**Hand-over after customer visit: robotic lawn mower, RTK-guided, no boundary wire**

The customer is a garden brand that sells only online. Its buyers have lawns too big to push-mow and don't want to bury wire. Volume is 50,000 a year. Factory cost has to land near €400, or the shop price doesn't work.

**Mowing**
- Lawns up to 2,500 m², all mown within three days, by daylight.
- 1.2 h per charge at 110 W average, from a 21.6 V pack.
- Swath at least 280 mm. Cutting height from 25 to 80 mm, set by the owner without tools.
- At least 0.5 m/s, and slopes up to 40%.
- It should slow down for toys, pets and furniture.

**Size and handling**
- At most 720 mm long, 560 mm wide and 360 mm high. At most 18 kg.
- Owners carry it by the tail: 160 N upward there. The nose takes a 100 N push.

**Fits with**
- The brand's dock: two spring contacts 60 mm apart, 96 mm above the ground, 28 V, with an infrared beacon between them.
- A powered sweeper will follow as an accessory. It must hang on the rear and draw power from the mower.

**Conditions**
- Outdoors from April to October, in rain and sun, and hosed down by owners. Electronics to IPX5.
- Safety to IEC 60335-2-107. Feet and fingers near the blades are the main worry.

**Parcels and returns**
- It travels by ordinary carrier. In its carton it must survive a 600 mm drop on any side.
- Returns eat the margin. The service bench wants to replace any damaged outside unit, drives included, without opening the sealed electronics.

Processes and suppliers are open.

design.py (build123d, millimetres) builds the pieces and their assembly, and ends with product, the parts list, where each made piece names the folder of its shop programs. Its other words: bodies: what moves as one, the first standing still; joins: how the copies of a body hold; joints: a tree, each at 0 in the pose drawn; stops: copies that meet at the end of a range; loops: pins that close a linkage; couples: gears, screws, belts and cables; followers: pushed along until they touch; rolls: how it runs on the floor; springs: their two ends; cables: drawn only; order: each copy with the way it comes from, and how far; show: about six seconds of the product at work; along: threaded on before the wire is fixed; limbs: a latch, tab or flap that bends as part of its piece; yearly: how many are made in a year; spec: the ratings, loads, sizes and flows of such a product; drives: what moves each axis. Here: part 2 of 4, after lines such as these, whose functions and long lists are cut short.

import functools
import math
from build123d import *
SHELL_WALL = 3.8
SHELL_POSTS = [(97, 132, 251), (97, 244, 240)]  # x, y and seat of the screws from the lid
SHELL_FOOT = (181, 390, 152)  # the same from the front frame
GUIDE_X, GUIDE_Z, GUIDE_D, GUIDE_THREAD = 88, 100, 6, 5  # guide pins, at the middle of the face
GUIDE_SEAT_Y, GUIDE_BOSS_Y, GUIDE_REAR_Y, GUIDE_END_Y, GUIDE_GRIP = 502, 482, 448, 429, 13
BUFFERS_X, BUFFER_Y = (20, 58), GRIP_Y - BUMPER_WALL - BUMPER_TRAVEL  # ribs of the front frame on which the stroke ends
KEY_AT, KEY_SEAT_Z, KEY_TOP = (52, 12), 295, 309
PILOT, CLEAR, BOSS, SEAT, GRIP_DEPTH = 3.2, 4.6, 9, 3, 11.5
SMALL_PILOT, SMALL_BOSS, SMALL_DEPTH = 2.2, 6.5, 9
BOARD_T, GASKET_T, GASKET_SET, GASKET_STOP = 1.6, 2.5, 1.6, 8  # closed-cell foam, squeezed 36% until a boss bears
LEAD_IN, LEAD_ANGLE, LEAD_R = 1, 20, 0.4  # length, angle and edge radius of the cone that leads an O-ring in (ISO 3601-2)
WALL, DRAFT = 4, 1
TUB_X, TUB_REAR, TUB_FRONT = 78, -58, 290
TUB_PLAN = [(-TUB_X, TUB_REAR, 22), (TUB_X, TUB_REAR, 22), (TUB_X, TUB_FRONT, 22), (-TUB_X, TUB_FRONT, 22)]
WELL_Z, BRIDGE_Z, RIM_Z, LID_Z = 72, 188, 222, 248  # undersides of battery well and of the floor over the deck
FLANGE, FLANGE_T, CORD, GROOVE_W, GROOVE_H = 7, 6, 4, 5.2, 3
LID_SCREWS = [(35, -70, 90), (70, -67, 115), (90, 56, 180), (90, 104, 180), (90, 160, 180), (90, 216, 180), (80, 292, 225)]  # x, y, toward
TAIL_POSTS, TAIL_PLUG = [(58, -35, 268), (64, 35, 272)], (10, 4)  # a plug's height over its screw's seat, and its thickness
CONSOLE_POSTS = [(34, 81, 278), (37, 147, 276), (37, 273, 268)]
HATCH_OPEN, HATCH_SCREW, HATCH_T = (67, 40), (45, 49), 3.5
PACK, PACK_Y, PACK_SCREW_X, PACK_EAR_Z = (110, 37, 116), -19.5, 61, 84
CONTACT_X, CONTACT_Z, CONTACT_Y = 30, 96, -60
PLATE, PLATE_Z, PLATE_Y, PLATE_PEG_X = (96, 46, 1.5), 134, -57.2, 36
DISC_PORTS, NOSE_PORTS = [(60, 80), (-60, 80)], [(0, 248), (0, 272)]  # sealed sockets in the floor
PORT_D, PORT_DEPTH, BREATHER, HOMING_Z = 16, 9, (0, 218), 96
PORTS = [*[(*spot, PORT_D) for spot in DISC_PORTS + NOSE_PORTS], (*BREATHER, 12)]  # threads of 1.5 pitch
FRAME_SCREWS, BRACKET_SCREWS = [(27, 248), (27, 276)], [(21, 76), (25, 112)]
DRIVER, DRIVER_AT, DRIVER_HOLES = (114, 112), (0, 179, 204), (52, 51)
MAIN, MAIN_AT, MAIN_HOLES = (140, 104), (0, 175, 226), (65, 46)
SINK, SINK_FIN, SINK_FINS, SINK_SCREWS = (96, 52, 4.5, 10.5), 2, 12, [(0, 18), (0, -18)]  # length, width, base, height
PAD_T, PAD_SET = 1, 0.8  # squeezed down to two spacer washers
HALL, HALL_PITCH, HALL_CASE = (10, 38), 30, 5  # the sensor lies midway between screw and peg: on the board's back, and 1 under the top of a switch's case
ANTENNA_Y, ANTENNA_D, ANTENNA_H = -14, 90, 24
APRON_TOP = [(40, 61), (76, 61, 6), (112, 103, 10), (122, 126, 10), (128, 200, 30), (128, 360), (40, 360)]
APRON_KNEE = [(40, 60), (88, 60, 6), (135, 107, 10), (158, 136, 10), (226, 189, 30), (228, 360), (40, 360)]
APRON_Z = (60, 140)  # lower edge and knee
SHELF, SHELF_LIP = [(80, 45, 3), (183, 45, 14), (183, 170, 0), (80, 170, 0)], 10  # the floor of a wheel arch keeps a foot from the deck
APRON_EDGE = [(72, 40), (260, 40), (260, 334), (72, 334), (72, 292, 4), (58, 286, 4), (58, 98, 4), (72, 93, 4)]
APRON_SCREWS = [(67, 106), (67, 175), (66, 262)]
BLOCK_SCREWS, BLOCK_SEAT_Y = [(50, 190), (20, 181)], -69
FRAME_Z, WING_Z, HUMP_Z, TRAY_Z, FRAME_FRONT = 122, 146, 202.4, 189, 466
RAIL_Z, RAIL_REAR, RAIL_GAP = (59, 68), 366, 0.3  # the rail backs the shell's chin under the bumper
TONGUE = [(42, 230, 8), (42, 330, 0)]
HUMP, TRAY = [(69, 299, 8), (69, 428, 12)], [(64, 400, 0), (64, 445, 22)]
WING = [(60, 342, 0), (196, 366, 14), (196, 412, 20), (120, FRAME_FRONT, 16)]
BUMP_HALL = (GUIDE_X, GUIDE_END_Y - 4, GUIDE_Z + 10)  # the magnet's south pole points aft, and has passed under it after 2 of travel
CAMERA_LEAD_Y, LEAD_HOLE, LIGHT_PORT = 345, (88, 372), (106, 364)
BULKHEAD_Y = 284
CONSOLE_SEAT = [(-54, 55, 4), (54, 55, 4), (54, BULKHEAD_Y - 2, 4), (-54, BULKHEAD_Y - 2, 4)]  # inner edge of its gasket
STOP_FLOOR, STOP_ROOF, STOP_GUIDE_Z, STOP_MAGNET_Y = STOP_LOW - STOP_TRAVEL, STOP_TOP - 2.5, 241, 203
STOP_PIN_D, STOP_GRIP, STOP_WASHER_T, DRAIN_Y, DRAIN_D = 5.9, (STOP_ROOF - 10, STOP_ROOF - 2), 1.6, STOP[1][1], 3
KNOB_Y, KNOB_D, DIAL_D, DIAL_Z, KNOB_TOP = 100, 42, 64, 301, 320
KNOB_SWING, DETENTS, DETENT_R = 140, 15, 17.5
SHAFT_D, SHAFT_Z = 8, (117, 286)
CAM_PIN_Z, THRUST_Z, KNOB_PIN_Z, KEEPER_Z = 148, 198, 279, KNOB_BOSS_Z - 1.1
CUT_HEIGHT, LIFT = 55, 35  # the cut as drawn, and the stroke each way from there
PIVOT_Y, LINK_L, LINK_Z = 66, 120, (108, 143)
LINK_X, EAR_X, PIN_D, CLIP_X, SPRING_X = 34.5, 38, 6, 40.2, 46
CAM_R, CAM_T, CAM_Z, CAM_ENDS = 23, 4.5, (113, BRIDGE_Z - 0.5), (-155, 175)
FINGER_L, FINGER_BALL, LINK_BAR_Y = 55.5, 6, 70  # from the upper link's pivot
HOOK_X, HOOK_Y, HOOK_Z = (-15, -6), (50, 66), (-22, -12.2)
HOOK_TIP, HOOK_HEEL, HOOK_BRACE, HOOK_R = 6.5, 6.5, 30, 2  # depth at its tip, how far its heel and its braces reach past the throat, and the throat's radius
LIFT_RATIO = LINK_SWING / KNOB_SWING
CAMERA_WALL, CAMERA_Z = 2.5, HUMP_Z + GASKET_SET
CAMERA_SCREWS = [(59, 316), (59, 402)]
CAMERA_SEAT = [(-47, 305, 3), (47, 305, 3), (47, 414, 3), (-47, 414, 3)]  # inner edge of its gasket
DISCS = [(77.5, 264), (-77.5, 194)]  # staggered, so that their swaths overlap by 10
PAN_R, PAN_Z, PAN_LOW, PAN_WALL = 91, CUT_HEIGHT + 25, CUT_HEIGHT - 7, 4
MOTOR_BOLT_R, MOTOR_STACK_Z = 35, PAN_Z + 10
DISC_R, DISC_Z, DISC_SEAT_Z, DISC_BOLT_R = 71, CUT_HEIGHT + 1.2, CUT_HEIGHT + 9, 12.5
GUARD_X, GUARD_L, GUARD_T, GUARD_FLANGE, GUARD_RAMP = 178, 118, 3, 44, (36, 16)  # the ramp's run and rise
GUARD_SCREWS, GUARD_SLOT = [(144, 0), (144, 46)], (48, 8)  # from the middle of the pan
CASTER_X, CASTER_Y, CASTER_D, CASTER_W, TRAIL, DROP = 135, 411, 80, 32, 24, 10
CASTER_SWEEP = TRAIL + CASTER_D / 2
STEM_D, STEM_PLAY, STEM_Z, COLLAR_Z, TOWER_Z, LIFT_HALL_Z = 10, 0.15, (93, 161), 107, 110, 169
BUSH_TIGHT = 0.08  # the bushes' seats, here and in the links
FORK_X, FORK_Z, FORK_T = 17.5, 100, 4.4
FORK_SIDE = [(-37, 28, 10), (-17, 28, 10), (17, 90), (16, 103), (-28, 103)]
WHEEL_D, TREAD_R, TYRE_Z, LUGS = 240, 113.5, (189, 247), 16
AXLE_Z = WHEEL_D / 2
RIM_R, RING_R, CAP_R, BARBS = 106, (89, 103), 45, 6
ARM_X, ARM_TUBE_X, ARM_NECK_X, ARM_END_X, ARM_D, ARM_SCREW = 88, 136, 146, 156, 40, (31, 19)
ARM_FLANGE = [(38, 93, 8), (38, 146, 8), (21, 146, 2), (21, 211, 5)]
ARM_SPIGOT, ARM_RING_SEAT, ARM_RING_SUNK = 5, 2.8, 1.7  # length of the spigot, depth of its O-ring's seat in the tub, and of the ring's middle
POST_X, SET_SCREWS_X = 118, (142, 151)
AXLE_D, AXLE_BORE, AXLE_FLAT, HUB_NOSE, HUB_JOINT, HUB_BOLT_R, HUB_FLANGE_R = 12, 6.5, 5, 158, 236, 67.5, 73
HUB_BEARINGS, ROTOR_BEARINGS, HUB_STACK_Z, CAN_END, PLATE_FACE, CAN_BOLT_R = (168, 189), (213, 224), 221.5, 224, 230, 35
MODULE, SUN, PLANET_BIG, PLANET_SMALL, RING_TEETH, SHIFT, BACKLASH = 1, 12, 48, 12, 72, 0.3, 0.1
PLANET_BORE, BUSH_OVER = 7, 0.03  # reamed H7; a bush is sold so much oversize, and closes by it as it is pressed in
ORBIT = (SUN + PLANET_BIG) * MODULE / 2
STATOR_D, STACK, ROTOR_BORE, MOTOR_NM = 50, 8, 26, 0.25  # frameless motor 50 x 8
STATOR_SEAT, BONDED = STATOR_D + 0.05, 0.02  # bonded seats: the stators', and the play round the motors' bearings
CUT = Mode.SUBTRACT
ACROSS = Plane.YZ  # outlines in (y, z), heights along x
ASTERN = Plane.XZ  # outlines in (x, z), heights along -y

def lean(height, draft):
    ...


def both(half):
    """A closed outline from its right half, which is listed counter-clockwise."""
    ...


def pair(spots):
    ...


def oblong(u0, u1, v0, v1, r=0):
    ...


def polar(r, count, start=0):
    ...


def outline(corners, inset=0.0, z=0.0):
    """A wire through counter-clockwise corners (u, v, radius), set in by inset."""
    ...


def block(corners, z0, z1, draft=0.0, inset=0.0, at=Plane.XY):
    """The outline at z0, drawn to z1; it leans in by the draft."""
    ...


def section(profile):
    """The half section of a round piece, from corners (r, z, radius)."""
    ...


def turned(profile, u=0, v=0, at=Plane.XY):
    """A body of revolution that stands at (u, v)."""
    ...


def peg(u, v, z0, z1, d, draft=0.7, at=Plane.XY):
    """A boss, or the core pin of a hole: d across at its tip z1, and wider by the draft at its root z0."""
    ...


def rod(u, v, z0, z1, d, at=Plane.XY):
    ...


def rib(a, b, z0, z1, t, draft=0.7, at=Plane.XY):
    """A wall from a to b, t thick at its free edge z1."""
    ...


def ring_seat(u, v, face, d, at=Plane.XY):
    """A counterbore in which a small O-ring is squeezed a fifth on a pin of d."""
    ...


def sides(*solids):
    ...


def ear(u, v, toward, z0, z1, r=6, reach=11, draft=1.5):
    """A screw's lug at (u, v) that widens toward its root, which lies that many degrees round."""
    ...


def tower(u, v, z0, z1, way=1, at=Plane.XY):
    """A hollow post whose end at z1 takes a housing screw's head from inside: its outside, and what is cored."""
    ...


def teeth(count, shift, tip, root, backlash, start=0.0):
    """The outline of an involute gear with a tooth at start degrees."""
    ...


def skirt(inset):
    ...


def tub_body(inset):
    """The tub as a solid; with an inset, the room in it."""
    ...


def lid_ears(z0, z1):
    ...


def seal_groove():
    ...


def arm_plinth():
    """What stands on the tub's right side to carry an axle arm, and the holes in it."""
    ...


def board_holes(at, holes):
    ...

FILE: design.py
def make_tub(tapped=True):
    floor, hatch, under = BRIDGE_Z + WALL, board_holes((0, 0), HATCH_SCREW), pair(FRAME_SCREWS + APRON_SCREWS + BRACKET_SCREWS)
    posts = [(*p, at[2]) for at, holes in ((DRIVER_AT, DRIVER_HOLES), (MAIN_AT, MAIN_HOLES)) for p in board_holes(at, holes)]
    contacts, wall_y = pair([(CONTACT_X, CONTACT_Z)]), -TUB_REAR - 3.5
    plinth, plinth_holes = arm_plinth()
    with BuildPart() as tub:
        add(tub_body(0))
        add([block(TUB_PLAN, RIM_Z, RIM_Z - FLANGE_T, 2, -FLANGE), *lid_ears(RIM_Z, RIM_Z - SEAT)])
        add([*sides(*plinth), peg(0, HOMING_Z, wall_y - 1, -CONTACT_Y, 19, 2, ASTERN)])
        add([*[peg(x, z, wall_y, -BLOCK_SEAT_Y, BOSS + 1, 1, ASTERN) for x, z in pair(BLOCK_SCREWS)], *[peg(x, z, wall_y - 1, -CONTACT_Y, 12, 2, ASTERN) for x, z in contacts]])
        add(block(oblong(-PLATE[0] / 2, PLATE[0] / 2, PLATE_Z - PLATE[1] / 2, PLATE_Z + PLATE[1] / 2, 3), -PLATE_Y, wall_y, -3, at=ASTERN))
        add(tub_body(WALL), mode=CUT)
        add([*[peg(x, y, floor, z, SMALL_BOSS - 0.5, 0.6) for x, y, z in posts], *[peg(x, y, floor, BRIDGE_Z + PORT_DEPTH, d + 5.5) for x, y, d in PORTS],
             *[peg(x, y, floor, BRIDGE_Z + GRIP_DEPTH + 2.5, BOSS + 0.6) for x, y in under],
             *[peg(x, y, WELL_Z + WALL, WELL_Z + GRIP_DEPTH + 2, BOSS - 0.4) for x, y in hatch], peg(0, KNOB_Y, floor, THRUST_Z, 16)])
        sector = block([(0, 0), *polar(30, 1, KNOB_SWING - 90), *polar(30, 1, 270 - KNOB_SWING)], floor, THRUST_Z + 6, 0.7, 1.45)
        add(Pos(0, KNOB_Y) * (sector & turned([(9.8, floor), (14.7, floor), (14.5, THRUST_Z + 6), (10, THRUST_Z + 6)])))  # the thrust pin meets it at both ends of the knob's swing
        add([rib((-TUB_X + 3, y), (TUB_X - 3, y), floor, floor + 6, 2.6) for y in (113, FRAME_SCREWS[0][1])])
        add([seal_groove(), *sides(*plinth_holes), block(oblong(-HATCH_OPEN[0], HATCH_OPEN[0], -HATCH_OPEN[1], HATCH_OPEN[1], 14), WELL_Z + WALL + 0.5, WELL_Z - 1, 1)], mode=CUT)
        add([*[rod(x, y, RIM_Z - 8, RIM_Z, CLEAR) for x, y, _ in pair(LID_SCREWS)], *[peg(x, y, z, max(z - 24, floor), SMALL_PILOT - 0.3 * (z > RIM_Z), 0.6) for x, y, z in posts],
             *[rod(x, y, BRIDGE_Z, BRIDGE_Z + PORT_DEPTH + 2, d) if tapped else peg(x, y, BRIDGE_Z + PORT_DEPTH + 2, BRIDGE_Z, d - 2, 1) for x, y, d in PORTS],
             rod(0, HOMING_Z, 48, -CONTACT_Y, 12, ASTERN) if tapped else peg(0, HOMING_Z, -CONTACT_Y, 48, 9.8, 1, ASTERN), *[peg(x, y, BRIDGE_Z, BRIDGE_Z + GRIP_DEPTH, PILOT + 0.1) for x, y in under],
             *[peg(x, y, WELL_Z, WELL_Z + GRIP_DEPTH, PILOT + 0.1) for x, y in hatch],
             *[peg(x, z, -BLOCK_SEAT_Y, -BLOCK_SEAT_Y - GRIP_DEPTH, PILOT + 0.1, 0.7, ASTERN) for x, z in pair(BLOCK_SCREWS)],
             *[rod(x, z, 48, -CONTACT_Y, 5.95, ASTERN) for x, z in contacts], *[ring_seat(x, z, -CONTACT_Y, 6, at=ASTERN) for x, z in contacts],
             *[rod(x, PLATE_Z, -PLATE_Y - 3.1, -PLATE_Y, 3.05, ASTERN) for x in (PLATE_PEG_X, -PLATE_PEG_X)],
             rod(0, KNOB_Y, BRIDGE_Z, THRUST_Z, SHAFT_D + 0.2), ring_seat(0, KNOB_Y, THRUST_Z, SHAFT_D)], mode=CUT)
    return tub.part


def lid_body(inset):
    body = block(TUB_PLAN, RIM_Z - bool(inset), LID_Z - inset, 3, inset)
    return body.fillet(max(4 - inset, 1), body.edges().group_by(Axis.Z)[-1])


def hall_seat(place, height):
    """Two posts behind a Hall board, one with a peg, and the other's screw hole."""
    y = HALL_PITCH / 2
    return ([place * p for p in (peg(0, -y, -height, 0, SMALL_BOSS), peg(0, y, -height, 0, 4.3), peg(0, y, 0, 2.5, 1.9))], place * peg(0, -y, 0, -SMALL_DEPTH, SMALL_PILOT))


KEY_HALL = Pos(*KEY_AT, LID_Z - WALL) * Rot(0, 180, 0)
KEY_HALL_SCREW = (KEY_AT[0], KEY_AT[1] - HALL_PITCH / 2)
LIFT_SEATS = [Pos(x, y, LIFT_HALL_Z) * Rot(0, 0, 180) for x, y in pair([(CASTER_X, CASTER_Y)])]
LIFT_HALLS = [seat * Pos(0, 0, BOARD_T) * Rot(0, 180, 0) for seat in LIFT_SEATS]  # the case hangs between the posts, over the magnet's south pole
BUMP_HALLS = [Pos(spot) * Rot(0, 180, 0) for spot in pair([BUMP_HALL])]


def make_lid():
    towers = [tower(x, y, LID_Z - WALL, z) for x, y, z in pair(CONSOLE_POSTS)] + [tower(x, y, RIM_Z, z) for x, y, z in pair(SHELL_POSTS)]
    hall, hall_hole = hall_seat(KEY_HALL, 1)
    with BuildPart() as lid:
        add(lid_body(0))
        add([block(TUB_PLAN, RIM_Z, RIM_Z + 4, 2, -FLANGE), *lid_ears(RIM_Z, RIM_Z + 4)])
        add([*[peg(x, y, RIM_Z + 4, RIM_Z + GRIP_DEPTH + 2.5, BOSS) for x, y, _ in pair(LID_SCREWS)], *[t[0] for t in towers],
             *[peg(x, y, LID_Z - WALL, z, BOSS + 1) for x, y, z in pair(TAIL_POSTS)],
             *sides(*[ear(x, y, 180, RIM_Z, RIM_Z + 4, 9.5, 14) for x, y, _ in SHELL_POSTS])])
        add(block(CONSOLE_SEAT, LID_Z, LID_Z + 3, 2, 0.1) - block(CONSOLE_SEAT, LID_Z, LID_Z + 3, -2, 2.3))  # rim inside the console's gasket
        add(lid_body(WALL), mode=CUT)
        add([*hall, peg(*KEY_HALL_SCREW, LID_Z, LID_Z + 7, SMALL_BOSS)])
        add(peg(*KEY_AT, LID_Z - WALL, LID_Z - WALL + 1.6, 7, 10), mode=CUT)  # room for the key's sensor
        add([p for x, y, z in pair(TAIL_POSTS) for p in (peg(x, y, z, z - GRIP_DEPTH, PILOT + 0.1), peg(x, y, LID_Z - WALL - 1, z - GRIP_DEPTH - 3, 4))], mode=CUT)  # blind from above, cored from below
        add([*[c for t in towers for c in t[1]], hall_hole, *[peg(x, y, RIM_Z, RIM_Z + GRIP_DEPTH, PILOT + 0.1) for x, y, _ in pair(LID_SCREWS)],
             block(oblong(-22, 22, 86, 262, 8), LID_Z - WALL - 1, LID_Z + 1, 1), rod(0, ANTENNA_Y, LID_Z - 6, LID_Z, 12.4)], mode=CUT)
    return lid.part


def make_lid_seal():
    path = outline(TUB_PLAN, (WALL - FLANGE) / 2, RIM_Z - GROOVE_H + CORD / 2)
    with BuildPart() as seal:
        sweep(Face(Wire.make_circle(CORD / 2, Plane(path @ 0, z_dir=path % 0))), path)
    return seal.part


def apron_body(inset):
    """The right apron as a solid; with an inset, the room under it."""
    low, knee = APRON_Z[0] - bool(inset), APRON_Z[1] - inset * 0.5
    return Solid.make_loft([outline(APRON_KNEE, inset - lean(knee - low, DRAFT), low), outline(APRON_KNEE, inset, knee), outline(APRON_TOP, inset, BRIDGE_Z - inset)], ruled=True)


def apron_trim():
    return block(APRON_EDGE, APRON_Z[0] - 2, BRIDGE_Z + 2, 1)


def make_right_apron():
    low = APRON_Z[0]
    shelf = block(SHELF, low, low + SHELF_LIP, 1) - block(oblong(60, SHELF[1][0] - 3, SHELF[0][1] + 3, 200, 11), low + WALL, low + SHELF_LIP, -1)
    with BuildPart() as apron:
        add([apron_body(0), shelf])
        add(apron_body(WALL).cut(*[rib((112, y), (240, y), BRIDGE_Z, APRON_Z[1] + 12, 2.6) for y in (215, 270, 325)]), mode=CUT)
        add(apron_trim(), mode=Mode.INTERSECT)
        add([rod(x, y, BRIDGE_Z - WALL, BRIDGE_Z, CLEAR) for x, y in APRON_SCREWS], mode=CUT)
        add([rod(x, y, BRIDGE_Z - WALL, BRIDGE_Z, 9) for x, y, _ in LID_SCREWS[3:] + SHELL_POSTS], mode=CUT)  # a driver's way to the screws of lid and shell
    return apron.part


def make_left_apron():
    with BuildPart() as apron:
        add(make_right_apron())
        mirror(about=Plane.YZ, mode=Mode.REPLACE)
    return apron.part


def make_heat_sink():
    """An extrusion; z = 0 is the face that bears on the pad."""
    length, width, base, height = SINK
    with BuildPart() as sink:
        with BuildSketch(Plane.XZ):
            Rectangle(length, base, align=(Align.CENTER, Align.MAX))
            with GridLocations((length - SINK_FIN) / (SINK_FINS - 1), 0, SINK_FINS, 1):
                Rectangle(SINK_FIN, height, align=(Align.CENTER, Align.MAX))
        extrude(amount=width / 2, both=True)
        add([rod(x, y, 0, -base, 3) for x, y in SINK_SCREWS], mode=CUT)
    return sink.part


def make_thermal_pad():
    with BuildPart() as pad:
        with BuildSketch():
            RectangleRounded(*SINK[:2], 2)
            with Locations(SINK_SCREWS):
                Circle(4.7, mode=CUT)
        extrude(amount=PAD_T)
    return pad.part


def hatch_plan():
    return oblong(-74, 74, -55, 55, 19)


def make_hatch():
    top = WELL_Z - GASKET_SET
    with BuildPart() as hatch:
        add(block(hatch_plan(), top, top - HATCH_T, 2))
        bays = oblong(-HATCH_OPEN[0], HATCH_OPEN[0], -HATCH_OPEN[1], HATCH_OPEN[1], 14)
        add(block(bays, top, WELL_Z + 3, 1, 0.5) - block(bays, top, WELL_Z + 3, -1, 3))  # spigot
        add([rib((x, -38), (x, 38), top, WELL_Z + 3, 2.4) for x in (-35, 0, 35)])
        seats = [(x, s * PACK_Y) for x, _ in pair([(PACK_SCREW_X, 0)]) for s in (1, -1)]  # two bays
        add([*[peg(x, y, top, PACK_EAR_Z, BOSS) for x, y in seats], *[peg(x, y, top, WELL_Z, GASKET_STOP) for x, y in board_holes((0, 0), HATCH_SCREW)]])
        add([*[peg(x, y, PACK_EAR_Z, PACK_EAR_Z - GRIP_DEPTH - 1, PILOT + 0.1) for x, y in seats], *[rod(x, y, top - 5, WELL_Z, CLEAR) for x, y in board_holes((0, 0), HATCH_SCREW)]], mode=CUT)
    return hatch.part


def gasket(outer, inner):
    with BuildPart() as sheet:
        with BuildSketch():
            add(Face(outline(outer)))
            add(Face(outline(inner)), mode=CUT)
        extrude(amount=GASKET_T)
    return sheet.part


def make_hatch_gasket():
    (x, y), width = HATCH_OPEN, 4.6
    return gasket(oblong(-x - width, x + width, -y - width, y + width, 14 + width), oblong(-x, x, -y, y, 14))


def make_console_gasket():
    return gasket(oblong(-61, 61, 48, BULKHEAD_Y + 2, 8), CONSOLE_SEAT)


def make_camera_gasket():
    return gasket(oblong(-54.5, 54.5, 300.5, 421, 6), CAMERA_SEAT)


def make_rear_plate():
    """Its two fluted pegs bite into blind holes."""
    pegs = [(x, 0) for x in (PLATE_PEG_X, -PLATE_PEG_X)]
    with BuildPart() as plate:
        with BuildSketch():
            RectangleRounded(*PLATE[:2], 3)
        extrude(amount=PLATE[2])
        add([turned([(0, 0), (1.57, 0), (1.57, -2.6), (1.1, -3), (0, -3)], *spot) for spot in pegs])
        add([rod(x + u, y + v, 0, -3, 0.8) for x, y in pegs for u, v in polar(1.6, 6)], mode=CUT)
    return plate.part


def make_charging_contact():
    """Its knurled shank is pressed into the tub through an O-ring, and takes the lead's sleeve."""
    with BuildPart() as contact:
        revolve(section([(0, 2), (6.5, 2, 1), (6.5, 0), (3, 0), (3, -13.5), (2.5, -14), (0, -14)]))
    return contact.part


def frame_body(inset):
    """The front frame as a solid; with an inset, the room under it."""
    low = FRAME_Z - bool(inset)
    return block(both(HUMP), low, HUMP_Z - inset, DRAFT, inset).fuse(*[block(both(plan), low, top - inset, DRAFT, inset) for plan, top in ((TONGUE, BRIDGE_Z), (TRAY, TRAY_Z), (WING, WING_Z))])


def wing_foot(inset):
    """The wing's outline, carried on down to the rail."""
    return block(both(WING), FRAME_Z, RAIL_Z[0] - bool(inset), -DRAFT, inset)


def caster_sweeps():
    z0, z1 = RAIL_Z
    return [turned([(0, z0 - 1), (CASTER_SWEEP, z0 - 1), (CASTER_SWEEP - 0.2, z1 + 1), (CASTER_SWEEP - 20, z1 + 21), (0, z1 + 21)], x, y) for x, y in pair([(CASTER_X, CASTER_Y)])]


def rail_body(inset):
    """The rail as a solid; with an inset, the room under it."""
    return block(oblong(-260, 260, RAIL_REAR - bool(inset), 530), RAIL_Z[0], RAIL_Z[1] - inset, DRAFT) & skirt(SHELL_WALL + RAIL_GAP + 0.8 * inset)


def chin_rail():
    """A plate round the casters, with a rim that backs the shell's chin. It hangs on the wing's front wall and rear corners."""
    plans = oblong(-100, 100, 450, 480), *[oblong(x - 22, x + 22, 350, 381) for x in (192, -192)]
    walls = [(wing_foot(0) & block(plan, FRAME_Z, RAIL_Z[1] - WALL, 1)) - wing_foot(WALL) for plan in plans]
    return rail_body(0).cut(rail_body(WALL), wing_foot(0)).fuse(*walls).cut(*caster_sweeps())


def guide_holes():
    """Wider than high, so that the bumper may swell, and swing back at one corner, without binding."""
    w, h = GUIDE_D / 2 + 0.6, GUIDE_D / 2 + 0.12
    return [block(oblong(x - w, x + w, z - h, z + h, h - 0.02), 1 - GUIDE_REAR_Y, -GUIDE_BOSS_Y, at=ASTERN) for x, z in pair([(GUIDE_X, GUIDE_Z)])]


def make_front_frame(tapped=True):
    casters, under = pair([(CASTER_X, CASTER_Y)]), WING_Z - WALL
    feet = [tower(x, y, under, z) for x, y, z in pair([SHELL_FOOT])]
    lift = [hall_seat(place, LIFT_HALL_Z - WING_Z) for place in LIFT_SEATS]
    bump = [hall_seat(place, under - BUMP_HALL[2]) for place in BUMP_HALLS]
    seat = 6 - BUSH_TIGHT / 2
    ribs = sides(*[rib((CASTER_X, CASTER_Y), end, under + 1, FRAME_Z + 2, 2.4) for end in ((66, 385), (CASTER_X, 356), (194, 408), (160, 436))])
    buffer = block([(FRAME_FRONT - 1, RAIL_Z[1] - 1), (BUFFER_Y + 13, RAIL_Z[1] - 1), (BUFFER_Y, 82), (BUFFER_Y, 120), (FRAME_FRONT - 1, 134)], 0, 80, at=ACROSS)
    with BuildPart() as frame:
        add([frame_body(0), chin_rail(), *sides(*[buffer & rib((x, 450), (x, 520), RAIL_Z[1] - 1, 134, 2.2) for x in BUFFERS_X])])
        add([*[t[0] for t in feet], *[p for s in lift for p in s[0]], *[peg(x, z, 2 - FRAME_FRONT, -GUIDE_BOSS_Y, 14, 1, ASTERN) for x, z in pair([(GUIDE_X, GUIDE_Z)])],
             *[peg(x, y, HUMP_Z, CAMERA_Z, GASKET_STOP) for x, y in pair(CAMERA_SCREWS)]])
        add(block(CAMERA_SEAT, HUMP_Z, HUMP_Z + 3, 2, 0.1) - block(CAMERA_SEAT, HUMP_Z, HUMP_Z + 3, -2, 2.3))  # rim inside the camera's gasket
        add(frame_body(WALL).cut(*ribs, *[peg(x, y, HUMP_Z, HUMP_Z - GRIP_DEPTH - 1.5, BOSS + 2) for x, y in pair(CAMERA_SCREWS)]), mode=CUT)
        add([*[peg(x, y, under + 1, TOWER_Z, 19) for x, y in casters], *[p for s in bump for p in s[0]], *[peg(x, y, under + 1, WING_Z - 8, 14) for x, y in pair([LIGHT_PORT])]])
        add(sides(block(oblong(GUIDE_X - 7, GUIDE_X + 7, GUIDE_REAR_Y, GUIDE_REAR_Y + 3), GUIDE_Z - 8, under + 1, -0.5)))  # the guides' rear walls
        add([*[turned([(0, TOWER_Z), (seat, TOWER_Z), (seat, TOWER_Z + 10), (5.6, TOWER_Z + 10), (5.4, WING_Z - 10), (seat, WING_Z - 10), (seat, WING_Z), (0, WING_Z)], x, y) for x, y in casters],
             *[c for t in feet for c in t[1]], *[s[1] for s in lift + bump], *[rod(x, y, BRIDGE_Z - 5, BRIDGE_Z, CLEAR) for x, y in pair(FRAME_SCREWS)],
             block(oblong(-12.5, 12.5, NOSE_PORTS[0][1] - 12.5, NOSE_PORTS[1][1] + 12.5, 12), BRIDGE_Z - 5, BRIDGE_Z, 1),
             *[rod(x, y, WING_Z - 8, WING_Z, 8) if tapped else peg(x, y, WING_Z - 8, WING_Z, 6.2) for x, y in pair([LIGHT_PORT])], rod(0, CAMERA_LEAD_Y, HUMP_Z - 5, HUMP_Z, 8), *[peg(x, y, WING_Z, WING_Z - 5, 12) for x, y in pair([LEAD_HOLE])],
             *[peg(x, y, CAMERA_Z, HUMP_Z - GRIP_DEPTH + 1, PILOT + 0.1) for x, y in pair(CAMERA_SCREWS)], *guide_holes(),
             *sides(*[peg(x + 10, y, HUMP_Z, HUMP_Z - GRIP_DEPTH, 7.5, 1) for x, y in CAMERA_SCREWS])], mode=CUT)  # flutes keep the wall even at the camera's bosses
    return frame.part


GUIDE_CLIP_Y, GUIDE_COLLAR = GUIDE_REAR_Y - 0.1, (8, 4)  # the collar's width across flats, and its length


def rolled_blank(d, pitch):
    """The radius from which a thread is rolled; it stays for one pitch before a shoulder."""
    return round((d - 0.65 * pitch) / 2, 2)


def guide_pin_profile(rolled=True):
    blank = rolled_blank(GUIDE_THREAD, 0.8)
    thread = [(blank, 0.8), (GUIDE_THREAD / 2, 0.8), (GUIDE_THREAD / 2, GUIDE_GRIP - 0.5)] if rolled else [(blank, GUIDE_GRIP - 0.25)]
    r, collar, clip, end = GUIDE_D / 2, GUIDE_COLLAR[0] / math.sqrt(3), GUIDE_CLIP_Y - GUIDE_SEAT_Y, GUIDE_END_Y - GUIDE_SEAT_Y
    return [(0, end), (r - 0.4, end), (r, end + 0.4), (r, clip - 0.75), (2.5, clip - 0.75), (2.5, clip), (r, clip), (r, -GUIDE_COLLAR[1]), (collar + 0.1, -GUIDE_COLLAR[1]), (collar + 0.1, 0),
            (blank, 0), *thread, (2, GUIDE_GRIP), (0, GUIDE_GRIP)]


def make_guide_pin():
    """z runs forward from the seat in the bumper, into which it is screwed by its hexagon."""
    with BuildPart() as pin:
        revolve(section(guide_pin_profile()))
        add(block(polar(GUIDE_COLLAR[0] / math.sqrt(3), 6), GUIDE_END_Y - GUIDE_SEAT_Y, GUIDE_GRIP), mode=Mode.INTERSECT)
    return pin.part


def coil(outer, wire, length):
    with BuildPart() as spring:
        with BuildSketch():
            Circle(outer / 2)
            Circle(outer / 2 - wire, mode=CUT)
        extrude(amount=length)
    return spring.part


BUMPER_SPRING = dict(outer=12, wire=1, length=GUIDE_SEAT_Y - GUIDE_BOSS_Y)
STOP_SPRING = dict(outer=15, wire=1.2, length=STOP_ROOF - STOP_FLOOR - STOP_WASHER_T)
DECK_DIAGONAL = math.hypot(LINK_L, LINK_Z[1] - LINK_Z[0])
DECK_SPRING = dict(outer=9, wire=1, length=DECK_DIAGONAL - PIN_D)


def make_bumper_spring():
    return coil(**BUMPER_SPRING)


def make_stop_spring():
    return coil(**STOP_SPRING)


def make_deck_spring():
    return coil(**DECK_SPRING)


def fork_body(inset):
    return block(oblong(-FORK_X - FORK_T, FORK_X + FORK_T, -60, 40), FORK_Z - inset, 25, -1, inset)


def make_caster_fork(drilled=True):
    z = CASTER_D / 2
    with BuildPart() as fork:
        add(fork_body(0))
        add(block(FORK_SIDE, -30, 30, at=ACROSS), mode=Mode.INTERSECT)
        add(fork_body(FORK_T), mode=CUT)
        add([peg(0, 0, FORK_Z, COLLAR_Z, 18, 2), peg(0, 0, FORK_Z - 1, STEM_Z[0], 18, 2)])
        add([rib((0, -TRAIL - 2), (0, -8), FORK_Z, FORK_Z + 3, 3, 2), rib((-FORK_X - 2, 0), (FORK_X + 2, 0), FORK_Z - 1, STEM_Z[0] - 1.5, 3)])
        add(rod(0, 0, STEM_Z[0] - 2, COLLAR_Z, STEM_D - STEM_PLAY - 0.08), mode=CUT)
        if drilled:
            add(rod(-TRAIL, z, -30, 30, 8, ACROSS), mode=CUT)
    return fork.part


STEM_CLIP_Z = WING_Z + 1 + DROP


def make_caster_stem():
    r, (z0, z1) = (STEM_D - STEM_PLAY) / 2, STEM_Z
    with BuildPart() as stem:
        revolve(section([(0, z0), (r - 0.5, z0), (r, z0 + 0.5), (r, COLLAR_Z), (8, COLLAR_Z), (8, TOWER_Z - 1), (r, TOWER_Z - 1), (r, STEM_CLIP_Z), (4, STEM_CLIP_Z),
                         (4, STEM_CLIP_Z + 1.05), (r, STEM_CLIP_Z + 1.05), (r, z1 - 0.5), (r - 0.5, z1), (0, z1)]))
    return stem.part

def make_caster_half():
    """Half a caster wheel; two are welded at z = 0, where the pegs of each enter the holes of the other.
    The bearings are shut in by the seats' shoulders and the fork."""
    r, w = CASTER_D / 2, CASTER_W / 2
    with BuildPart() as half:
        revolve(section([(r, 0), (r - 1.2, w, 9), (10.97, w), (10.97, w - 7), (9.5, w - 7), (9.8, 0), (13.8, 0), (14.2, w - 3.5), (r - 4.7, w - 3.5, 5.5), (r - 3.8, 0)]))
        add([rib((x / 3, y / 3), (x, y), w - 3, 1, 2) & peg(0, 0, 0, w, 2 * r - 9, 10) for x, y in polar(r - 6, 6)])
        add([peg(x, y, 0, -2.5, 1.7) for x, y in polar(r - 1.9, 2, 45)])
        add([peg(x, y, 0, 3, 1.8) for x, y in polar(r - 1.9, 2, -45)], mode=CUT)
    return half.part


FORK_OUT = FORK_X + FORK_T + lean(FORK_Z - CASTER_D / 2, 1) + 0.15


def make_caster_axle():
    with BuildPart() as axle:
        revolve(section([(0, FORK_OUT + 2.5), (6.5, FORK_OUT + 2.5, 1), (6.5, FORK_OUT), (3.98, FORK_OUT), (3.98, -FORK_OUT), (3.5, -FORK_OUT), (3.5, -FORK_OUT - 0.95),
                         (3.98, -FORK_OUT - 0.95), (3.98, -FORK_OUT - 2.5), (3.5, -FORK_OUT - 3), (0, -FORK_OUT - 3)]))
    return axle.part


def arm_pockets():
    """They core the neck from inside; the two lowest end before the set screws."""
    return [peg(u, AXLE_Z + v, ARM_TUBE_X - 8, SET_SCREWS_X[0] - 3 * (v < -8), 4, 2, ACROSS) for u, v in polar(10.6, 8, 22.5)]


def make_axle_arm(stock=0.0):
    """The right arm; turned half round it is the left. The ribbed post takes the sweeper. The spigot's nose leads it into its O-ring."""
    tip, spigot_r = ARM_X - ARM_SPIGOT, 18.7
    plate, screws = ARM_X + 4, [(y, AXLE_Z + s * ARM_SCREW[1]) for y, _ in pair([ARM_SCREW]) for s in (1, -1)]
    wing = block(both([(37, plate - 1), (34, ARM_TUBE_X - 10), (23, ARM_TUBE_X - 1)]), -4, 4, at=Plane((0, 0, AXLE_Z), (0, -1, 0), (0, 0, 1)))
    with BuildPart() as arm:
        add(block(both(ARM_FLANGE), ARM_X, plate, 3, at=ACROSS))
        add(block(oblong(-20.5, 20.5, 146, 210.5, 5), plate, POST_X, 1.5, at=ACROSS))
        add(turned([(0, tip), (spigot_r - lean(LEAD_IN, LEAD_ANGLE), tip, LEAD_R), (spigot_r, tip + LEAD_IN, LEAD_R), (18.95, ARM_X), (ARM_D / 2 + 1, ARM_X), (ARM_D / 2 + 1, plate), (ARM_D / 2 - 0.6, ARM_TUBE_X, 3),
                    (15.5, ARM_TUBE_X), (15.2, ARM_NECK_X, 1), (12.7, ARM_NECK_X), (12.4, ARM_END_X, 1), (0, ARM_END_X)], 0, AXLE_Z, ACROSS))
        add(wing & block(oblong(-45, 45, AXLE_Z - 3, AXLE_Z + 3), plate - 1, ARM_TUBE_X, 1.2, at=ACROSS))
        add([block(oblong(y - 7.2, y + 7.2, z - 7.9, z + 7.9, 2.5), POST_X, plate, 2.2, at=ACROSS) for y in (-8.6, 8.6) for z in (159, 178, 197)], mode=CUT)
        add(turned([(0, tip), (16.5, tip), (14.8, ARM_TUBE_X - 4.5, 3), (AXLE_D / 2 - stock * 3, ARM_TUBE_X - 4.5), (AXLE_D / 2 - stock, ARM_END_X - 0.5 - stock),
                    (AXLE_D / 2 + 0.5, ARM_END_X), (0, ARM_END_X)], 0, AXLE_Z, ACROSS), mode=CUT)
        add([*arm_pockets(), *[peg(y, z, plate, ARM_X, 5.3, 4, ACROSS) for y, z in screws]], mode=CUT)
        if not stock:
            add([rod(x, 0, AXLE_Z - 17, AXLE_Z, 5) for x in SET_SCREWS_X], mode=CUT)
    return arm.part


AXLE_HEAD_Z = HUB_BEARINGS[1] + 8
AXLE_ENDS, AXLE_MOUTH = (ARM_TUBE_X - 4, AXLE_HEAD_Z + 6), 9
AXLE_GROOVE_D, AXLE_GROOVE = 9.6, (ARM_TUBE_X - 1.5, ARM_TUBE_X + 0.65)
AXLE_PROFILE = [(AXLE_D / 2 - 0.6, AXLE_ENDS[0]), ((AXLE_D - BONDED) / 2, AXLE_ENDS[0] + 1), ((AXLE_D - BONDED) / 2, AXLE_HEAD_Z),
                (8.02, AXLE_HEAD_Z), (8.02, AXLE_ENDS[1] - 0.4), (7.62, AXLE_ENDS[1])]


def make_axle():
    """Fixed and hollow: the motor's leads run through it, and out over a countersink. Its knurled head holds the motor can, and an O-ring seals it in the arm."""
    with BuildPart() as axle:
        revolve(section([(AXLE_BORE / 2, AXLE_ENDS[0]), *AXLE_PROFILE, (AXLE_MOUTH / 2, AXLE_ENDS[1]), (AXLE_BORE / 2, AXLE_ENDS[1] - (AXLE_MOUTH - AXLE_BORE) / 2)]))
        revolve(section(oblong(AXLE_GROOVE_D / 2, AXLE_D, *AXLE_GROOVE)), mode=CUT)
        add(block(oblong(AXLE_FLAT, 8, -8, 8), SET_SCREWS_X[0] - 4, SET_SCREWS_X[1] + 4), mode=CUT)
    return axle.part


HUB_SEAT_D, HUB_SHOULDER = 27.98, (HUB_BEARINGS[0] + 8, HUB_BEARINGS[1])


def hub_shell_profile(stock=0.0):
    """With stock, the casting before its seats are bored. A bearing stands on each side of the shoulder."""
    z, r, (z0, z1) = HUB_NOSE, HUB_SEAT_D / 2, HUB_SHOULDER
    return [(r - stock / 2, z), (29, z, 2), (30, 191), (59, 191, 3), (61, HUB_JOINT - 5), (HUB_FLANGE_R - 0.3, HUB_JOINT - 5), (HUB_FLANGE_R, HUB_JOINT), (58, HUB_JOINT),
            (55.8, 194.5, 1.5), (26.8, 194.5, 1.5), (25.8, z + 4, 1.5), (18, z + 4, 1.5), (17, AXLE_HEAD_Z), (r - stock / 2, AXLE_HEAD_Z), (r - stock * 1.2, z1 + stock), (12.4, z1 + stock),
            (12.25, (z0 + z1) / 2), (12.4, z0 - stock), (r - stock * 1.6, z0 - stock)]


def make_hub_shell(stock=0.0):
    with BuildPart() as shell:
        revolve(section(hub_shell_profile(stock)))
        add([rib(a, b, HUB_NOSE + 3, HUB_BEARINGS[1], 1.8, 1) for a, b in zip(polar(16.5, 6), polar(27.5, 6))])
        if not stock:
            add([rod(x, y, HUB_JOINT - 5, HUB_JOINT, d) for d, start in ((4, 0), (3, 45)) for x, y in polar(HUB_BOLT_R, 4, start)], mode=CUT)
    return shell.part


def hub_cover_profile():
    z = HUB_JOINT
    return [(0, z + 10), (59.3, z + 10, 2), (59.5, z + 4), (HUB_FLANGE_R - 0.1, z + 4), (HUB_FLANGE_R, z), (62, z), (61.9, z + 1.5), (59.2, z + 1.5), (59.1, z), (57.85, z),
            (57.7, z - 2.5), (56, z - 2.5), (55.8, z + 7), (41, z + 7), (40.8, z), (30, z), (30, z + 7), (0, z + 7)]


def make_hub_cover():
    """Closes the hub, and carries the ring gear."""
    z, pitch = HUB_JOINT, RING_TEETH * MODULE / 2
    with BuildPart() as cover:
        revolve(section(hub_cover_profile()))
        extrude(Pos(0, 0, z) * teeth(RING_TEETH, SHIFT, pitch + SHIFT + 1.25, pitch - 0.5, -BACKLASH), 7, (0, 0, 1), mode=CUT)
        add([*[rod(x, y, z, z + 4, 4.5) for x, y in polar(HUB_BOLT_R, 4)], *[rod(x, y, z, z + 4, 3.4) for x, y in polar(HUB_BOLT_R, 4, 45)]], mode=CUT)
    return cover.part


def motor_can_profile(stock=0.0):
    z, seat = AXLE_HEAD_Z + 1, HUB_STACK_Z - STACK
    return [(8 - stock, z), (28, z, 1.5), (28.7, CAN_END), (STATOR_SEAT / 2 - stock / 2, CAN_END), (STATOR_SEAT / 2 - stock * 1.4, seat + stock), (24.2, seat + stock), (23.9, z + 3.5, 1),
            (12, z + 3.5), (11.8, AXLE_ENDS[1]), (8 - stock / 2, AXLE_ENDS[1])]


def make_motor_can(stock=0.0):
    with BuildPart() as can:
        revolve(section(motor_can_profile(stock)))
        add([ear(x, y, 240 + 120 * k, CAN_END, CAN_END - 5, 5, 7.5, 3) for k, (x, y) in enumerate(polar(CAN_BOLT_R, 3, 60))])
        if not stock:
            add([rod(x, y, CAN_END - 5, CAN_END, 3) for x, y in polar(CAN_BOLT_R, 3, 60)], mode=CUT)
    return can.part


def planet_plate_profile(stock=0.0):
    z, bore = ROTOR_BEARINGS[0], (16 + BONDED) / 2
    return [(6.5, PLATE_FACE), (40.7, PLATE_FACE), (41, CAN_END), (STATOR_D / 2, CAN_END), (24.9, CAN_END - 2), (23.8, CAN_END - 2), (23.65, PLATE_FACE - 3.5), (10.6, PLATE_FACE - 3.5), (10.2, z),
            (bore - stock / 2, z), (bore - stock * 1.5, PLATE_FACE - 1 - stock), (6.6, PLATE_FACE - 1 - stock)]


def make_planet_plate(stock=0.0):
    with BuildPart() as plate:
        revolve(section(planet_plate_profile(stock)))
        if not stock:
            add([*[rod(x, y, CAN_END, PLATE_FACE, 4.98) for x, y in polar(ORBIT, 3)], *[rod(x, y, CAN_END, PLATE_FACE, 3.4) for x, y in polar(CAN_BOLT_R, 3, 60)]], mode=CUT)
    return plate.part


def make_planet(reamed=True):
    big, small = PLANET_BIG * MODULE / 2 - SHIFT, PLANET_SMALL * MODULE / 2 + SHIFT
    z = PLATE_FACE + 0.5
    with BuildPart() as planet:
        extrude(Pos(0, 0, z) * teeth(PLANET_BIG, -SHIFT, big + 1, big - 1.25, BACKLASH, 180 / PLANET_BIG), 5, (0, 0, 1))
        revolve(section([(8, z + 2.8), (19.2, z + 2.8), (19.5, z + 5), (7.7, z + 5)]), mode=CUT)
        extrude(Pos(0, 0, z + 5) * teeth(PLANET_SMALL, SHIFT, small + 1, small - 1.25, BACKLASH), 7, (0, 0, 1))
        add([rod(0, 0, z, z + 12, PLANET_BORE if reamed else PLANET_BORE - 0.5), peg(0, 0, z, z + 0.7, 11.4, 5)], mode=CUT)  # seat of the bush, whose flange takes the thrust
    return planet.part


PINION_Z = (ROTOR_BEARINGS[0] - 4, PLATE_FACE + 0.5, PLATE_FACE + 5.7)
PINION_R = SUN * MODULE / 2 + SHIFT


def make_pinion():
    z0, z1, z2 = PINION_Z
    with BuildPart() as pinion:
        revolve(section([(0, z0), (3.6, z0), (4, z0 + 0.4), (4, PLATE_FACE - 1), (5, PLATE_FACE - 1), (5, z1), (0, z1)]))
        extrude(Pos(0, 0, z1) * teeth(SUN, SHIFT, PINION_R + 1, PINION_R - 1.25, BACKLASH), z2 - z1, (0, 0, 1))
    return pinion.part


ROTOR_CUP = [(3.98, 0), (14, 0), (14, 2.5), (ROTOR_BORE / 2 - 0.015, 2.5), (ROTOR_BORE / 2 - 0.015, 14.1), (ROTOR_BORE / 2 - 0.4, 14.5), (11, 14.5), (11, 3.5), (3.98, 3.5)]


def make_rotor_cup():
    """Carries the magnet ring, in the wheel motors and in the disc motors."""
    with BuildPart() as cup:
        revolve(section(ROTOR_CUP))
    return cup.part


def rim_windows():
    """The rim is open under each barb for the wheel cover."""
    z0, z1 = TYRE_Z[0] + 1, HUB_JOINT + 4
    finger = turned([(76.65, z0), (82, z0), (81, z1 + 1.2), (77.9, z1 + 1.2), (77.9, z1 + 0.8), (77.3, z1 + 0.8), (77.3, z1)]) & block(oblong(70, 85, -5, 5), z1 + 1.2, z0, -1)
    return [Rot(0, 0, 360 / BARBS * k) * finger for k in range(BARBS)]


def make_rim():
    z0, z1, seat = TYRE_Z[0] + 2, TYRE_Z[1] - 2, HUB_JOINT + 4
    with BuildPart() as rim:
        revolve(section([(75.2, z0), (RIM_R + 0.5, z0), (RIM_R, z1), (RIM_R - 3.4, z1), (RIM_R - 4, z0 + 4), (78.6, z0 + 4), (77.3, seat), (77, seat + 3),
                         (60, seat + 3), (59.9, seat), (73.8, seat)]))
        add(rim_windows(), mode=CUT)
        barb = turned([(76, seat), (77.3, seat), (77.3, seat + 0.8), (77.9, seat + 0.8), (77.9, seat + 1.6), (77, seat + 3), (76, seat + 3)]) & block(oblong(70, 85, -4.5, 4.5), seat, seat + 3)
        add([Rot(0, 0, 360 / BARBS * k) * barb for k in range(BARBS)])
        for k in range(12):
            spoke = block([(76.5, z0 + 3), (RIM_R - 2, z0 + 3), (RIM_R - 2, z1), (RIM_R - 4.2, z1), (RIM_R - 4.3, z1 + 1), (85, z1 + 1), (83, seat - 6), (76.5, seat - 6)], -3, 3, at=ASTERN)
            add(Rot(0, 0, 30 * k + 15) * (spoke & rib((70, 0), (110, 0), z0, z1 + 1, 2.2)))
        add([*[rod(x, y, seat, seat + 3, 4.5) for x, y in polar(HUB_BOLT_R, 4)], *[rod(x, y, seat, seat + 3, 7) for x, y in polar(HUB_BOLT_R, 4, 45)]], mode=CUT)
    return rim.part


def make_tyre():
    (z0, z1), middle = TYRE_Z, sum(TYRE_Z) / 2
    with BuildPart() as tyre:
        revolve(section([(RIM_R - 5, z0), (TREAD_R - 1.5, z0, 3), (TREAD_R, middle), (TREAD_R - 1.5, z1, 3), (RING_R[1] + 0.9, z1), (RING_R[1] + 0.8, z1 - 2),
                         (RIM_R, z1 - 2), (RIM_R + 0.5, z0 + 2), (RIM_R - 4.9, z0 + 2)]))
        for end, start in ((z1 - 1.5, 0), (z0 + 1.5, 180 / LUGS)):  # two staggered rows
            lug = block([(TREAD_R - 4, -4.2), (AXLE_Z, -2.4, 0.8), (AXLE_Z, 2.4, 0.8), (TREAD_R - 4, 4.2)], middle, end, 0.8)
            add([Rot(0, 0, start + 360 * k / LUGS) * lug for k in range(LUGS)])
    return tyre.part


def make_wheel_ring():
    (r0, r1), z = RING_R, TYRE_Z[1] - 1
    with BuildPart() as ring:
        revolve(section([(r0 - 4, z), (r1, z), (r1 - 0.1, z + 2.6, 1), (r0 + 0.1, z + 4.4), (r0, z + 2.4), (r0 - 3.9, z + 2.4)]))
    return ring.part


def make_wheel_cover():
    """Snaps over the rim's six barbs, and holds the white ring."""
    z, seat = TYRE_Z[1] + 3.6, HUB_JOINT + 4
    with BuildPart() as cover:
        revolve(section([(0, z + 3), (CAP_R - 2, z + 2.4, 2), (CAP_R, z - 2), (CAP_R + 3, z - 2), (58, z, 8), (RING_R[0] - 0.4, z), (RING_R[0] - 0.3, z - 2.2), (80.2, z - 2.2), (79.8, seat - 2.5),
                         (78.2, seat - 2.5), (77.4, seat - 1), (77.4, seat + 0.75), (78.05, seat + 0.75), (77.95, z - 2.2), (58.2, z - 2.2), (CAP_R + 3.2, z - 4.2), (CAP_R - 1.6, z - 4.2),
                         (CAP_R - 3.6, z + 0.2), (0, z + 0.8)]))
    return cover.part


def make_height_shaft():
    (z0, z1), r = SHAFT_Z, SHAFT_D / 2
    with BuildPart() as shaft:
        revolve(section([(0, z0), (r - 0.5, z0), (r, z0 + 0.5), (r, z1 - 0.5), (r - 0.5, z1), (0, z1)]))
        add([rod(0, CAM_PIN_Z, -5, 5, 3, ASTERN), rod(0, THRUST_Z + 3.1, -5, 5, 3, ASTERN), rod(0, KNOB_PIN_Z, -5, 5, 2.5, ACROSS)], mode=CUT)
    return shaft.part


def cam_face(angle):
    """The height of the rib's top where it carries the finger, once the knob has been turned so far."""
    swing = math.radians(angle * LIFT_RATIO)
    reach = FINGER_L * math.cos(swing)
    slope = math.atan2(reach * LIFT_RATIO, PIVOT_Y + reach - KNOB_Y)
    return LINK_Z[1] + FINGER_L * math.sin(swing) - FINGER_BALL / 2 / math.cos(slope) - 0.03


def cam_sweep(corners):
    """A loft round the knob's axis, through the corners (r, z) that a function gives for each height of the rib's top."""
    low, high = CAM_ENDS
    turn = Solid.make_loft([Rot(0, 0, 90 + a) * (Plane.XZ * outline(corners(cam_face(a)))) for a in range(low - 5, high + 6, 10)])
    return turn - block([(0, 0), *polar(60, 1, 90 + high), *polar(60, 1, 90 + low)], CAM_Z[0] - 2, CAM_Z[1], -1)


def make_height_cam(drilled=True):
    """A worm of less than one turn; turning the knob clockwise raises the upper link. Its hub reaches up to the tub, and keeps the shaft from rising."""
    z0, z1 = CAM_Z
    with BuildPart() as cam:
        revolve(section([(4.45, z0), (7.7, z0), (6.6, z1), (4.45, z1), (4.05, CAM_PIN_Z + 2), (4.05, CAM_PIN_Z - 2)]))
        add(cam_sweep(lambda top: [(6, z0), (7.8, z0), (7.8 + lean(top - z0, 0.7), top - CAM_T - 0.8), (CAM_R, top - CAM_T), (CAM_R + 0.1, top), (6, top)]))
        if drilled:
            add(rod(0, CAM_PIN_Z, -9, 9, 3, ASTERN), mode=CUT)
    return cam.part


def make_lower_link():
    """A ladder about the rear pivot: the cam turns in its window."""
    x, h, front = LINK_X - 2.7, 7, LINK_L - 13
    with BuildPart() as link:
        for way in (h, -h):
            add([*sides(rib((x, 0), (x, LINK_L), 0, way, 4.2, 1), rib((x - 9, LINK_BAR_Y), (5, front - 0.5), 0, way * 0.8, 2.4, 1)),
                 *[rib((-x, y), (x, y), 0, way * 0.9, 3, 1) for y in (LINK_BAR_Y, front)]])
        add(block(oblong(-x, x, LINK_BAR_Y, front), -1.5, 1.5))
        add(sides(*[rod(y, 0, LINK_X - 8, LINK_X, 15, ACROSS) for y in (0, LINK_L)]))
        add([rod(y, 0, -40, 40, 8 - BUSH_TIGHT, ACROSS) for y in (0, LINK_L)], mode=CUT)
    return link.part


def hook_throat():
    throat = block(oblong(HOOK_X[0] - 2, HOOK_X[1] + 1.5, HOOK_Y[0] - 4, HOOK_Y[1]), 0, HOOK_Z[1], 3)
    return throat.fillet(HOOK_R, throat.edges().group_by(Axis.Z)[0].sort_by(Axis.Y)[-1:])


def make_upper_link():
    """The same ladder with a fork: its finger lies on the cam's rib, and its hook, a braced channel, meets the rib's underside when the deck has floated up 12 mm."""
    x, (y0, y1), (z0, z1) = sum(HOOK_X) / 2, HOOK_Y, HOOK_Z
    end = y1 + HOOK_BRACE
    side = block([(y0 - 1, 0), (y0 - 1, z1 - HOOK_TIP), (y1 - 4, z0), (y1 + HOOK_HEEL, z0), (end, -1.5), (end, 0)], -20, 0, at=ACROSS)
    channel = block([(y0 + 2.5, z0), (end, z0), (end, -1.5), (y1 + 3.3, -1.5), (y1 + 3, z1 - 2.5, HOOK_R + 2), (y0 + 2.6, z1 - 2.5)], -20, 0, at=ACROSS) & rib((x, y0), (x, end), z0, -1.5, 2.6, 1)
    with BuildPart() as link:
        add(make_lower_link())
        add([rib((0, FINGER_L), (0, LINK_BAR_Y + 22), 0, way, 4.1, 1) for way in (8.8, -1.2)])
        with Locations((0, FINGER_L, 0)):
            Sphere(FINGER_BALL / 2)
        add((block(oblong(*HOOK_X, y0, end + 2, 1), 0, z0, 1) & side) - hook_throat() - channel)
    return link.part


def pin_holes(y, face):
    """The holes for two link pins through both ears, countersunk outside; face gives an ear's outside at a height."""
    r = PIN_D / 2
    return sides(*[turned([(0, 30), (r, 30), (r, face(z) - 0.5), (r + 1, face(z) + 0.5), (0, face(z) + 0.5)], y, z, ACROSS) for z in LINK_Z])


BRACKET_LOW, BRACKET_EAR, DECK_SHIFT = LINK_Z[0] - 10, 2.9, 6  # the deck goes up so far ahead of its place, for its finger to pass the cam


def bracket_face(z):
    return EAR_X + BRACKET_EAR / 2 + lean(z - BRACKET_LOW, 0.7)


def make_link_bracket(drilled=True):
    """Carries the links' rear pins, so that deck, links and springs go under the tub as one."""
    z = BRIDGE_Z - WALL
    side = block([(59, BRACKET_LOW, 5), (PIVOT_Y + 9, BRACKET_LOW, 8), (112, z), (58, z)], EAR_X - 4, EAR_X + 4, at=ACROSS)
    plate = block(both([(42, 58, 1), (42, 119, 3), (18, 119, 3), (18, KNOB_Y, 0)]), z, BRIDGE_Z, 1) - peg(0, KNOB_Y - DECK_SHIFT, BRIDGE_Z, z, 2 * CAM_R + 2, 1)
    with BuildPart() as bracket:
        add(plate - block([(50, z), (57, z), (62, BRIDGE_Z + 1), (50, BRIDGE_Z + 1)], -50, 50, at=ACROSS))  # clears the corner of the tub
        add([*sides(side & rib((EAR_X, 50), (EAR_X, 120), z, BRACKET_LOW, BRACKET_EAR)), rib((-EAR_X, 60.5), (EAR_X, 60.5), z, LINK_Z[1] + 12, 2.4)])
        add([rod(x, y, z, BRIDGE_Z, CLEAR) for x, y in pair(BRACKET_SCREWS)], mode=CUT)
        if drilled:
            add(pin_holes(PIVOT_Y, bracket_face), mode=CUT)
    return bracket.part


def make_link_pin():
    r, end = PIN_D / 2 - 0.05, SPRING_X + 2.5
    half = [(r, CLIP_X), (2.5, CLIP_X), (2.5, CLIP_X + 0.75), (r, CLIP_X + 0.75), (r, SPRING_X - 0.6), (2.45, SPRING_X - 0.6), (2.45, SPRING_X + 0.6), (r, SPRING_X + 0.6),
            (r, end - 0.5), (r - 0.5, end), (0, end)]
    with BuildPart() as pin:
        revolve(section([*[(a, -z) for a, z in reversed(half)], *half]))
    return pin.part


PAN_TURN = math.degrees(math.atan2(DISCS[0][1] - DISCS[1][1], DISCS[0][0] - DISCS[1][0]))
PAN_PLANE = Plane(Pos(0, (DISCS[0][1] + DISCS[1][1]) / 2) * Rot(0, 0, PAN_TURN))
PAN_HALF = math.dist(*DISCS) / 2


def pan_body(inset):
    plan = oblong(-PAN_HALF - PAN_R, PAN_HALF + PAN_R, -PAN_R, PAN_R, PAN_R - 0.5)
    body = block(plan, PAN_LOW - bool(inset), PAN_Z - inset, 2, inset, PAN_PLANE)
    return body.fillet(7 - inset, body.edges().group_by(Axis.Z)[-1])


def pan_mouth():
    """The guard rim reaches below the blades behind and at both ends. In front, where the grass comes in, it rises in two ramps."""
    mouth = block(both([(160, PAN_LOW - 30), (160, PAN_LOW), (118, CUT_HEIGHT + 9)]), -400, -50, at=ASTERN)
    return mouth & block(oblong(-300, 300, 0, 300), 0, PAN_Z, at=PAN_PLANE)


def motor_bolts(x=0, y=0):
    return [(x + u, y + v) for u, v in polar(MOTOR_BOLT_R, 4, 45)]


GUARD_BOLTS = [(s * u, PAN_PLANE.origin.Y + s * v) for s in (1, -1) for u, v in GUARD_SCREWS]


def make_side_guard():
    """Keeps a foot from the blades, and its ramps lift the deck over a bump; z = 0 lies on the pan."""
    t, inner, low, y, (run, rise) = GUARD_T, GUARD_X - GUARD_T, PAN_LOW - PAN_Z, GUARD_L / 2, GUARD_RAMP
    with BuildPart() as guard:
        add(block([(GUARD_X - GUARD_FLANGE, 0), (inner, 0, t), (inner, low), (GUARD_X, low), (GUARD_X, t, 2 * t), (GUARD_X - GUARD_FLANGE, t)], -y, y, at=ASTERN))
        fillet(guard.edges().filter_by(Axis.Z).group_by(Axis.X)[0], 8)
        add(block(both([(y - run, low, 20), (y, low + rise, 6), (y, 2 * t, 0)]), 0, GUARD_X + 1, at=ACROSS), mode=Mode.INTERSECT)
        with BuildSketch(Plane.YZ.offset(inner)):
            with Locations((0, low / 2 - 1)):
                SlotOverall(*GUARD_SLOT)
        extrude(amount=t, mode=CUT)
        add([rod(u, v, 0, t, 5) for u, v in GUARD_SCREWS], mode=CUT)
    return guard.part


PAN_EAR_TOP, PAN_EAR = LINK_Z[1] + 7.5, 3.2


def pan_face(z):
    return EAR_X + PAN_EAR / 2 + lean(PAN_EAR_TOP - z, 0.7)


def make_deck_pan(drilled=True):
    y, top = PIVOT_Y + LINK_L, PAN_EAR_TOP
    side = block([(y - 24, PAN_Z - 1), (y + 30, PAN_Z - 1), (y + 7, top, 6.5), (y - 7, top, 6.5)], EAR_X - 4, EAR_X + 4, at=ACROSS)
    with BuildPart() as pan:
        add(pan_body(0))
        add(sides(side & rib((EAR_X, y - 40), (EAR_X, y + 40), PAN_Z - 1, top, PAN_EAR)))
        add([rib((-EAR_X, y + 13), (EAR_X, y + 13), PAN_Z - 1, LINK_Z[0] + 4, 3), *[rib((-95, v), (95, v), PAN_Z - 1, PAN_Z + 5, 2.6, at=PAN_PLANE) for v in (-62, 58, 74)]])
        add([pan_body(PAN_WALL).cut(*[peg(u, v, PAN_Z, PAN_Z - GRIP_DEPTH, BOSS) for u, v in GUARD_BOLTS]), pan_mouth()], mode=CUT)
        add([peg(u, v, PAN_Z, PAN_Z - GRIP_DEPTH, PILOT) for u, v in GUARD_BOLTS], mode=CUT)
        add([*[peg(u, v, PAN_Z, PAN_Z - 5, 28.3) for u, v in DISCS], *[rod(u, v, PAN_Z - 5, PAN_Z, 4.5) for d in DISCS for u, v in motor_bolts(*d)]], mode=CUT)
        if drilled:
            add(pin_holes(y, pan_face), mode=CUT)
    return pan.part


def motor_plate_profile(stock=0.0):
    z, bore = PAN_Z, (22 + BONDED) / 2
    return [(8.5, z - 7), (13.7, z - 7), (14, z), (30, z), (29.9, z + 3), (STATOR_D / 2, z + 3), (24.9, z + 5), (22.5, z + 5), (22.3, z + 3), (bore - stock / 2, z + 3), (bore - stock * 1.2, z - 4 + stock), (8.7, z - 4 + stock)]


def make_motor_plate(stock=0.0):
    with BuildPart() as plate:
        revolve(section(motor_plate_profile(stock)))
        add([ear(x, y, 225 + 90 * k, PAN_Z, PAN_Z + 3, 5.5, 8, 3) for k, (x, y) in enumerate(motor_bolts())])
        add([peg(x, y, PAN_Z + 3, PAN_Z, 4.5, 4) for x, y in motor_bolts()], mode=CUT)
    return plate.part


CUP_TOP, CUP_FLOAT = MOTOR_STACK_Z + 21, 0.5  # the upper bearing stands so far short of its seat's floor, and is bonded where the spindle puts it


def motor_cup_profile(stock=0.0):
    z, seat, top, bore = PAN_Z + 3, MOTOR_STACK_Z + STACK, CUP_TOP, (22 + BONDED) / 2
    return [(0, top + 5), (14, top + 5, 1.5), (14.3, top), (27.5, top, 2), (28.8, z), (STATOR_SEAT / 2 - stock / 2, z), (STATOR_SEAT / 2 - stock * 1.5, seat - stock), (24.2, seat - stock), (23.9, top - 3, 1),
            (14.2, top - 3), (14, top - 5), (bore - stock / 2, top - 5), (bore - stock * 1.2, top + 2 + CUP_FLOAT - stock), (8, top + 2 + CUP_FLOAT - stock), (7.9, top + 3), (0, top + 3)]


MOTOR_LEAD, MOTOR_LEAD_HOLE = (0, -19), 7


def make_motor_cup(stock=0.0):
    z = PAN_Z + 3
    with BuildPart() as cup:
        revolve(section(motor_cup_profile(stock)))
        add([ear(x, y, 225 + 90 * k, z, z + 6, 5.5, 8, 3) for k, (x, y) in enumerate(motor_bolts())])
        if not stock:
            add([*[rod(x, y, z, z + 6, 4) for x, y in motor_bolts()], rod(*MOTOR_LEAD, MOTOR_STACK_Z + 17, MOTOR_STACK_Z + 22, MOTOR_LEAD_HOLE)], mode=CUT)
    return cup.part


DISC_HUB_Z = (DISC_SEAT_Z - 3, DISC_SEAT_Z + 4.5, PAN_Z - 4)  # foot, end of the flat in its bore, top
SPINDLE_Z = (DISC_HUB_Z[0] - 7.5, PAN_Z + 3, MOTOR_STACK_Z + 9, MOTOR_STACK_Z + 22.5)
SPINDLE_THREAD, SPINDLE_FLAT, SPINDLE_FLAT_Z, SPINDLE_SLIP = 6, 3.2, (DISC_HUB_Z[0] + 2, DISC_HUB_Z[1] + 1), 0.02
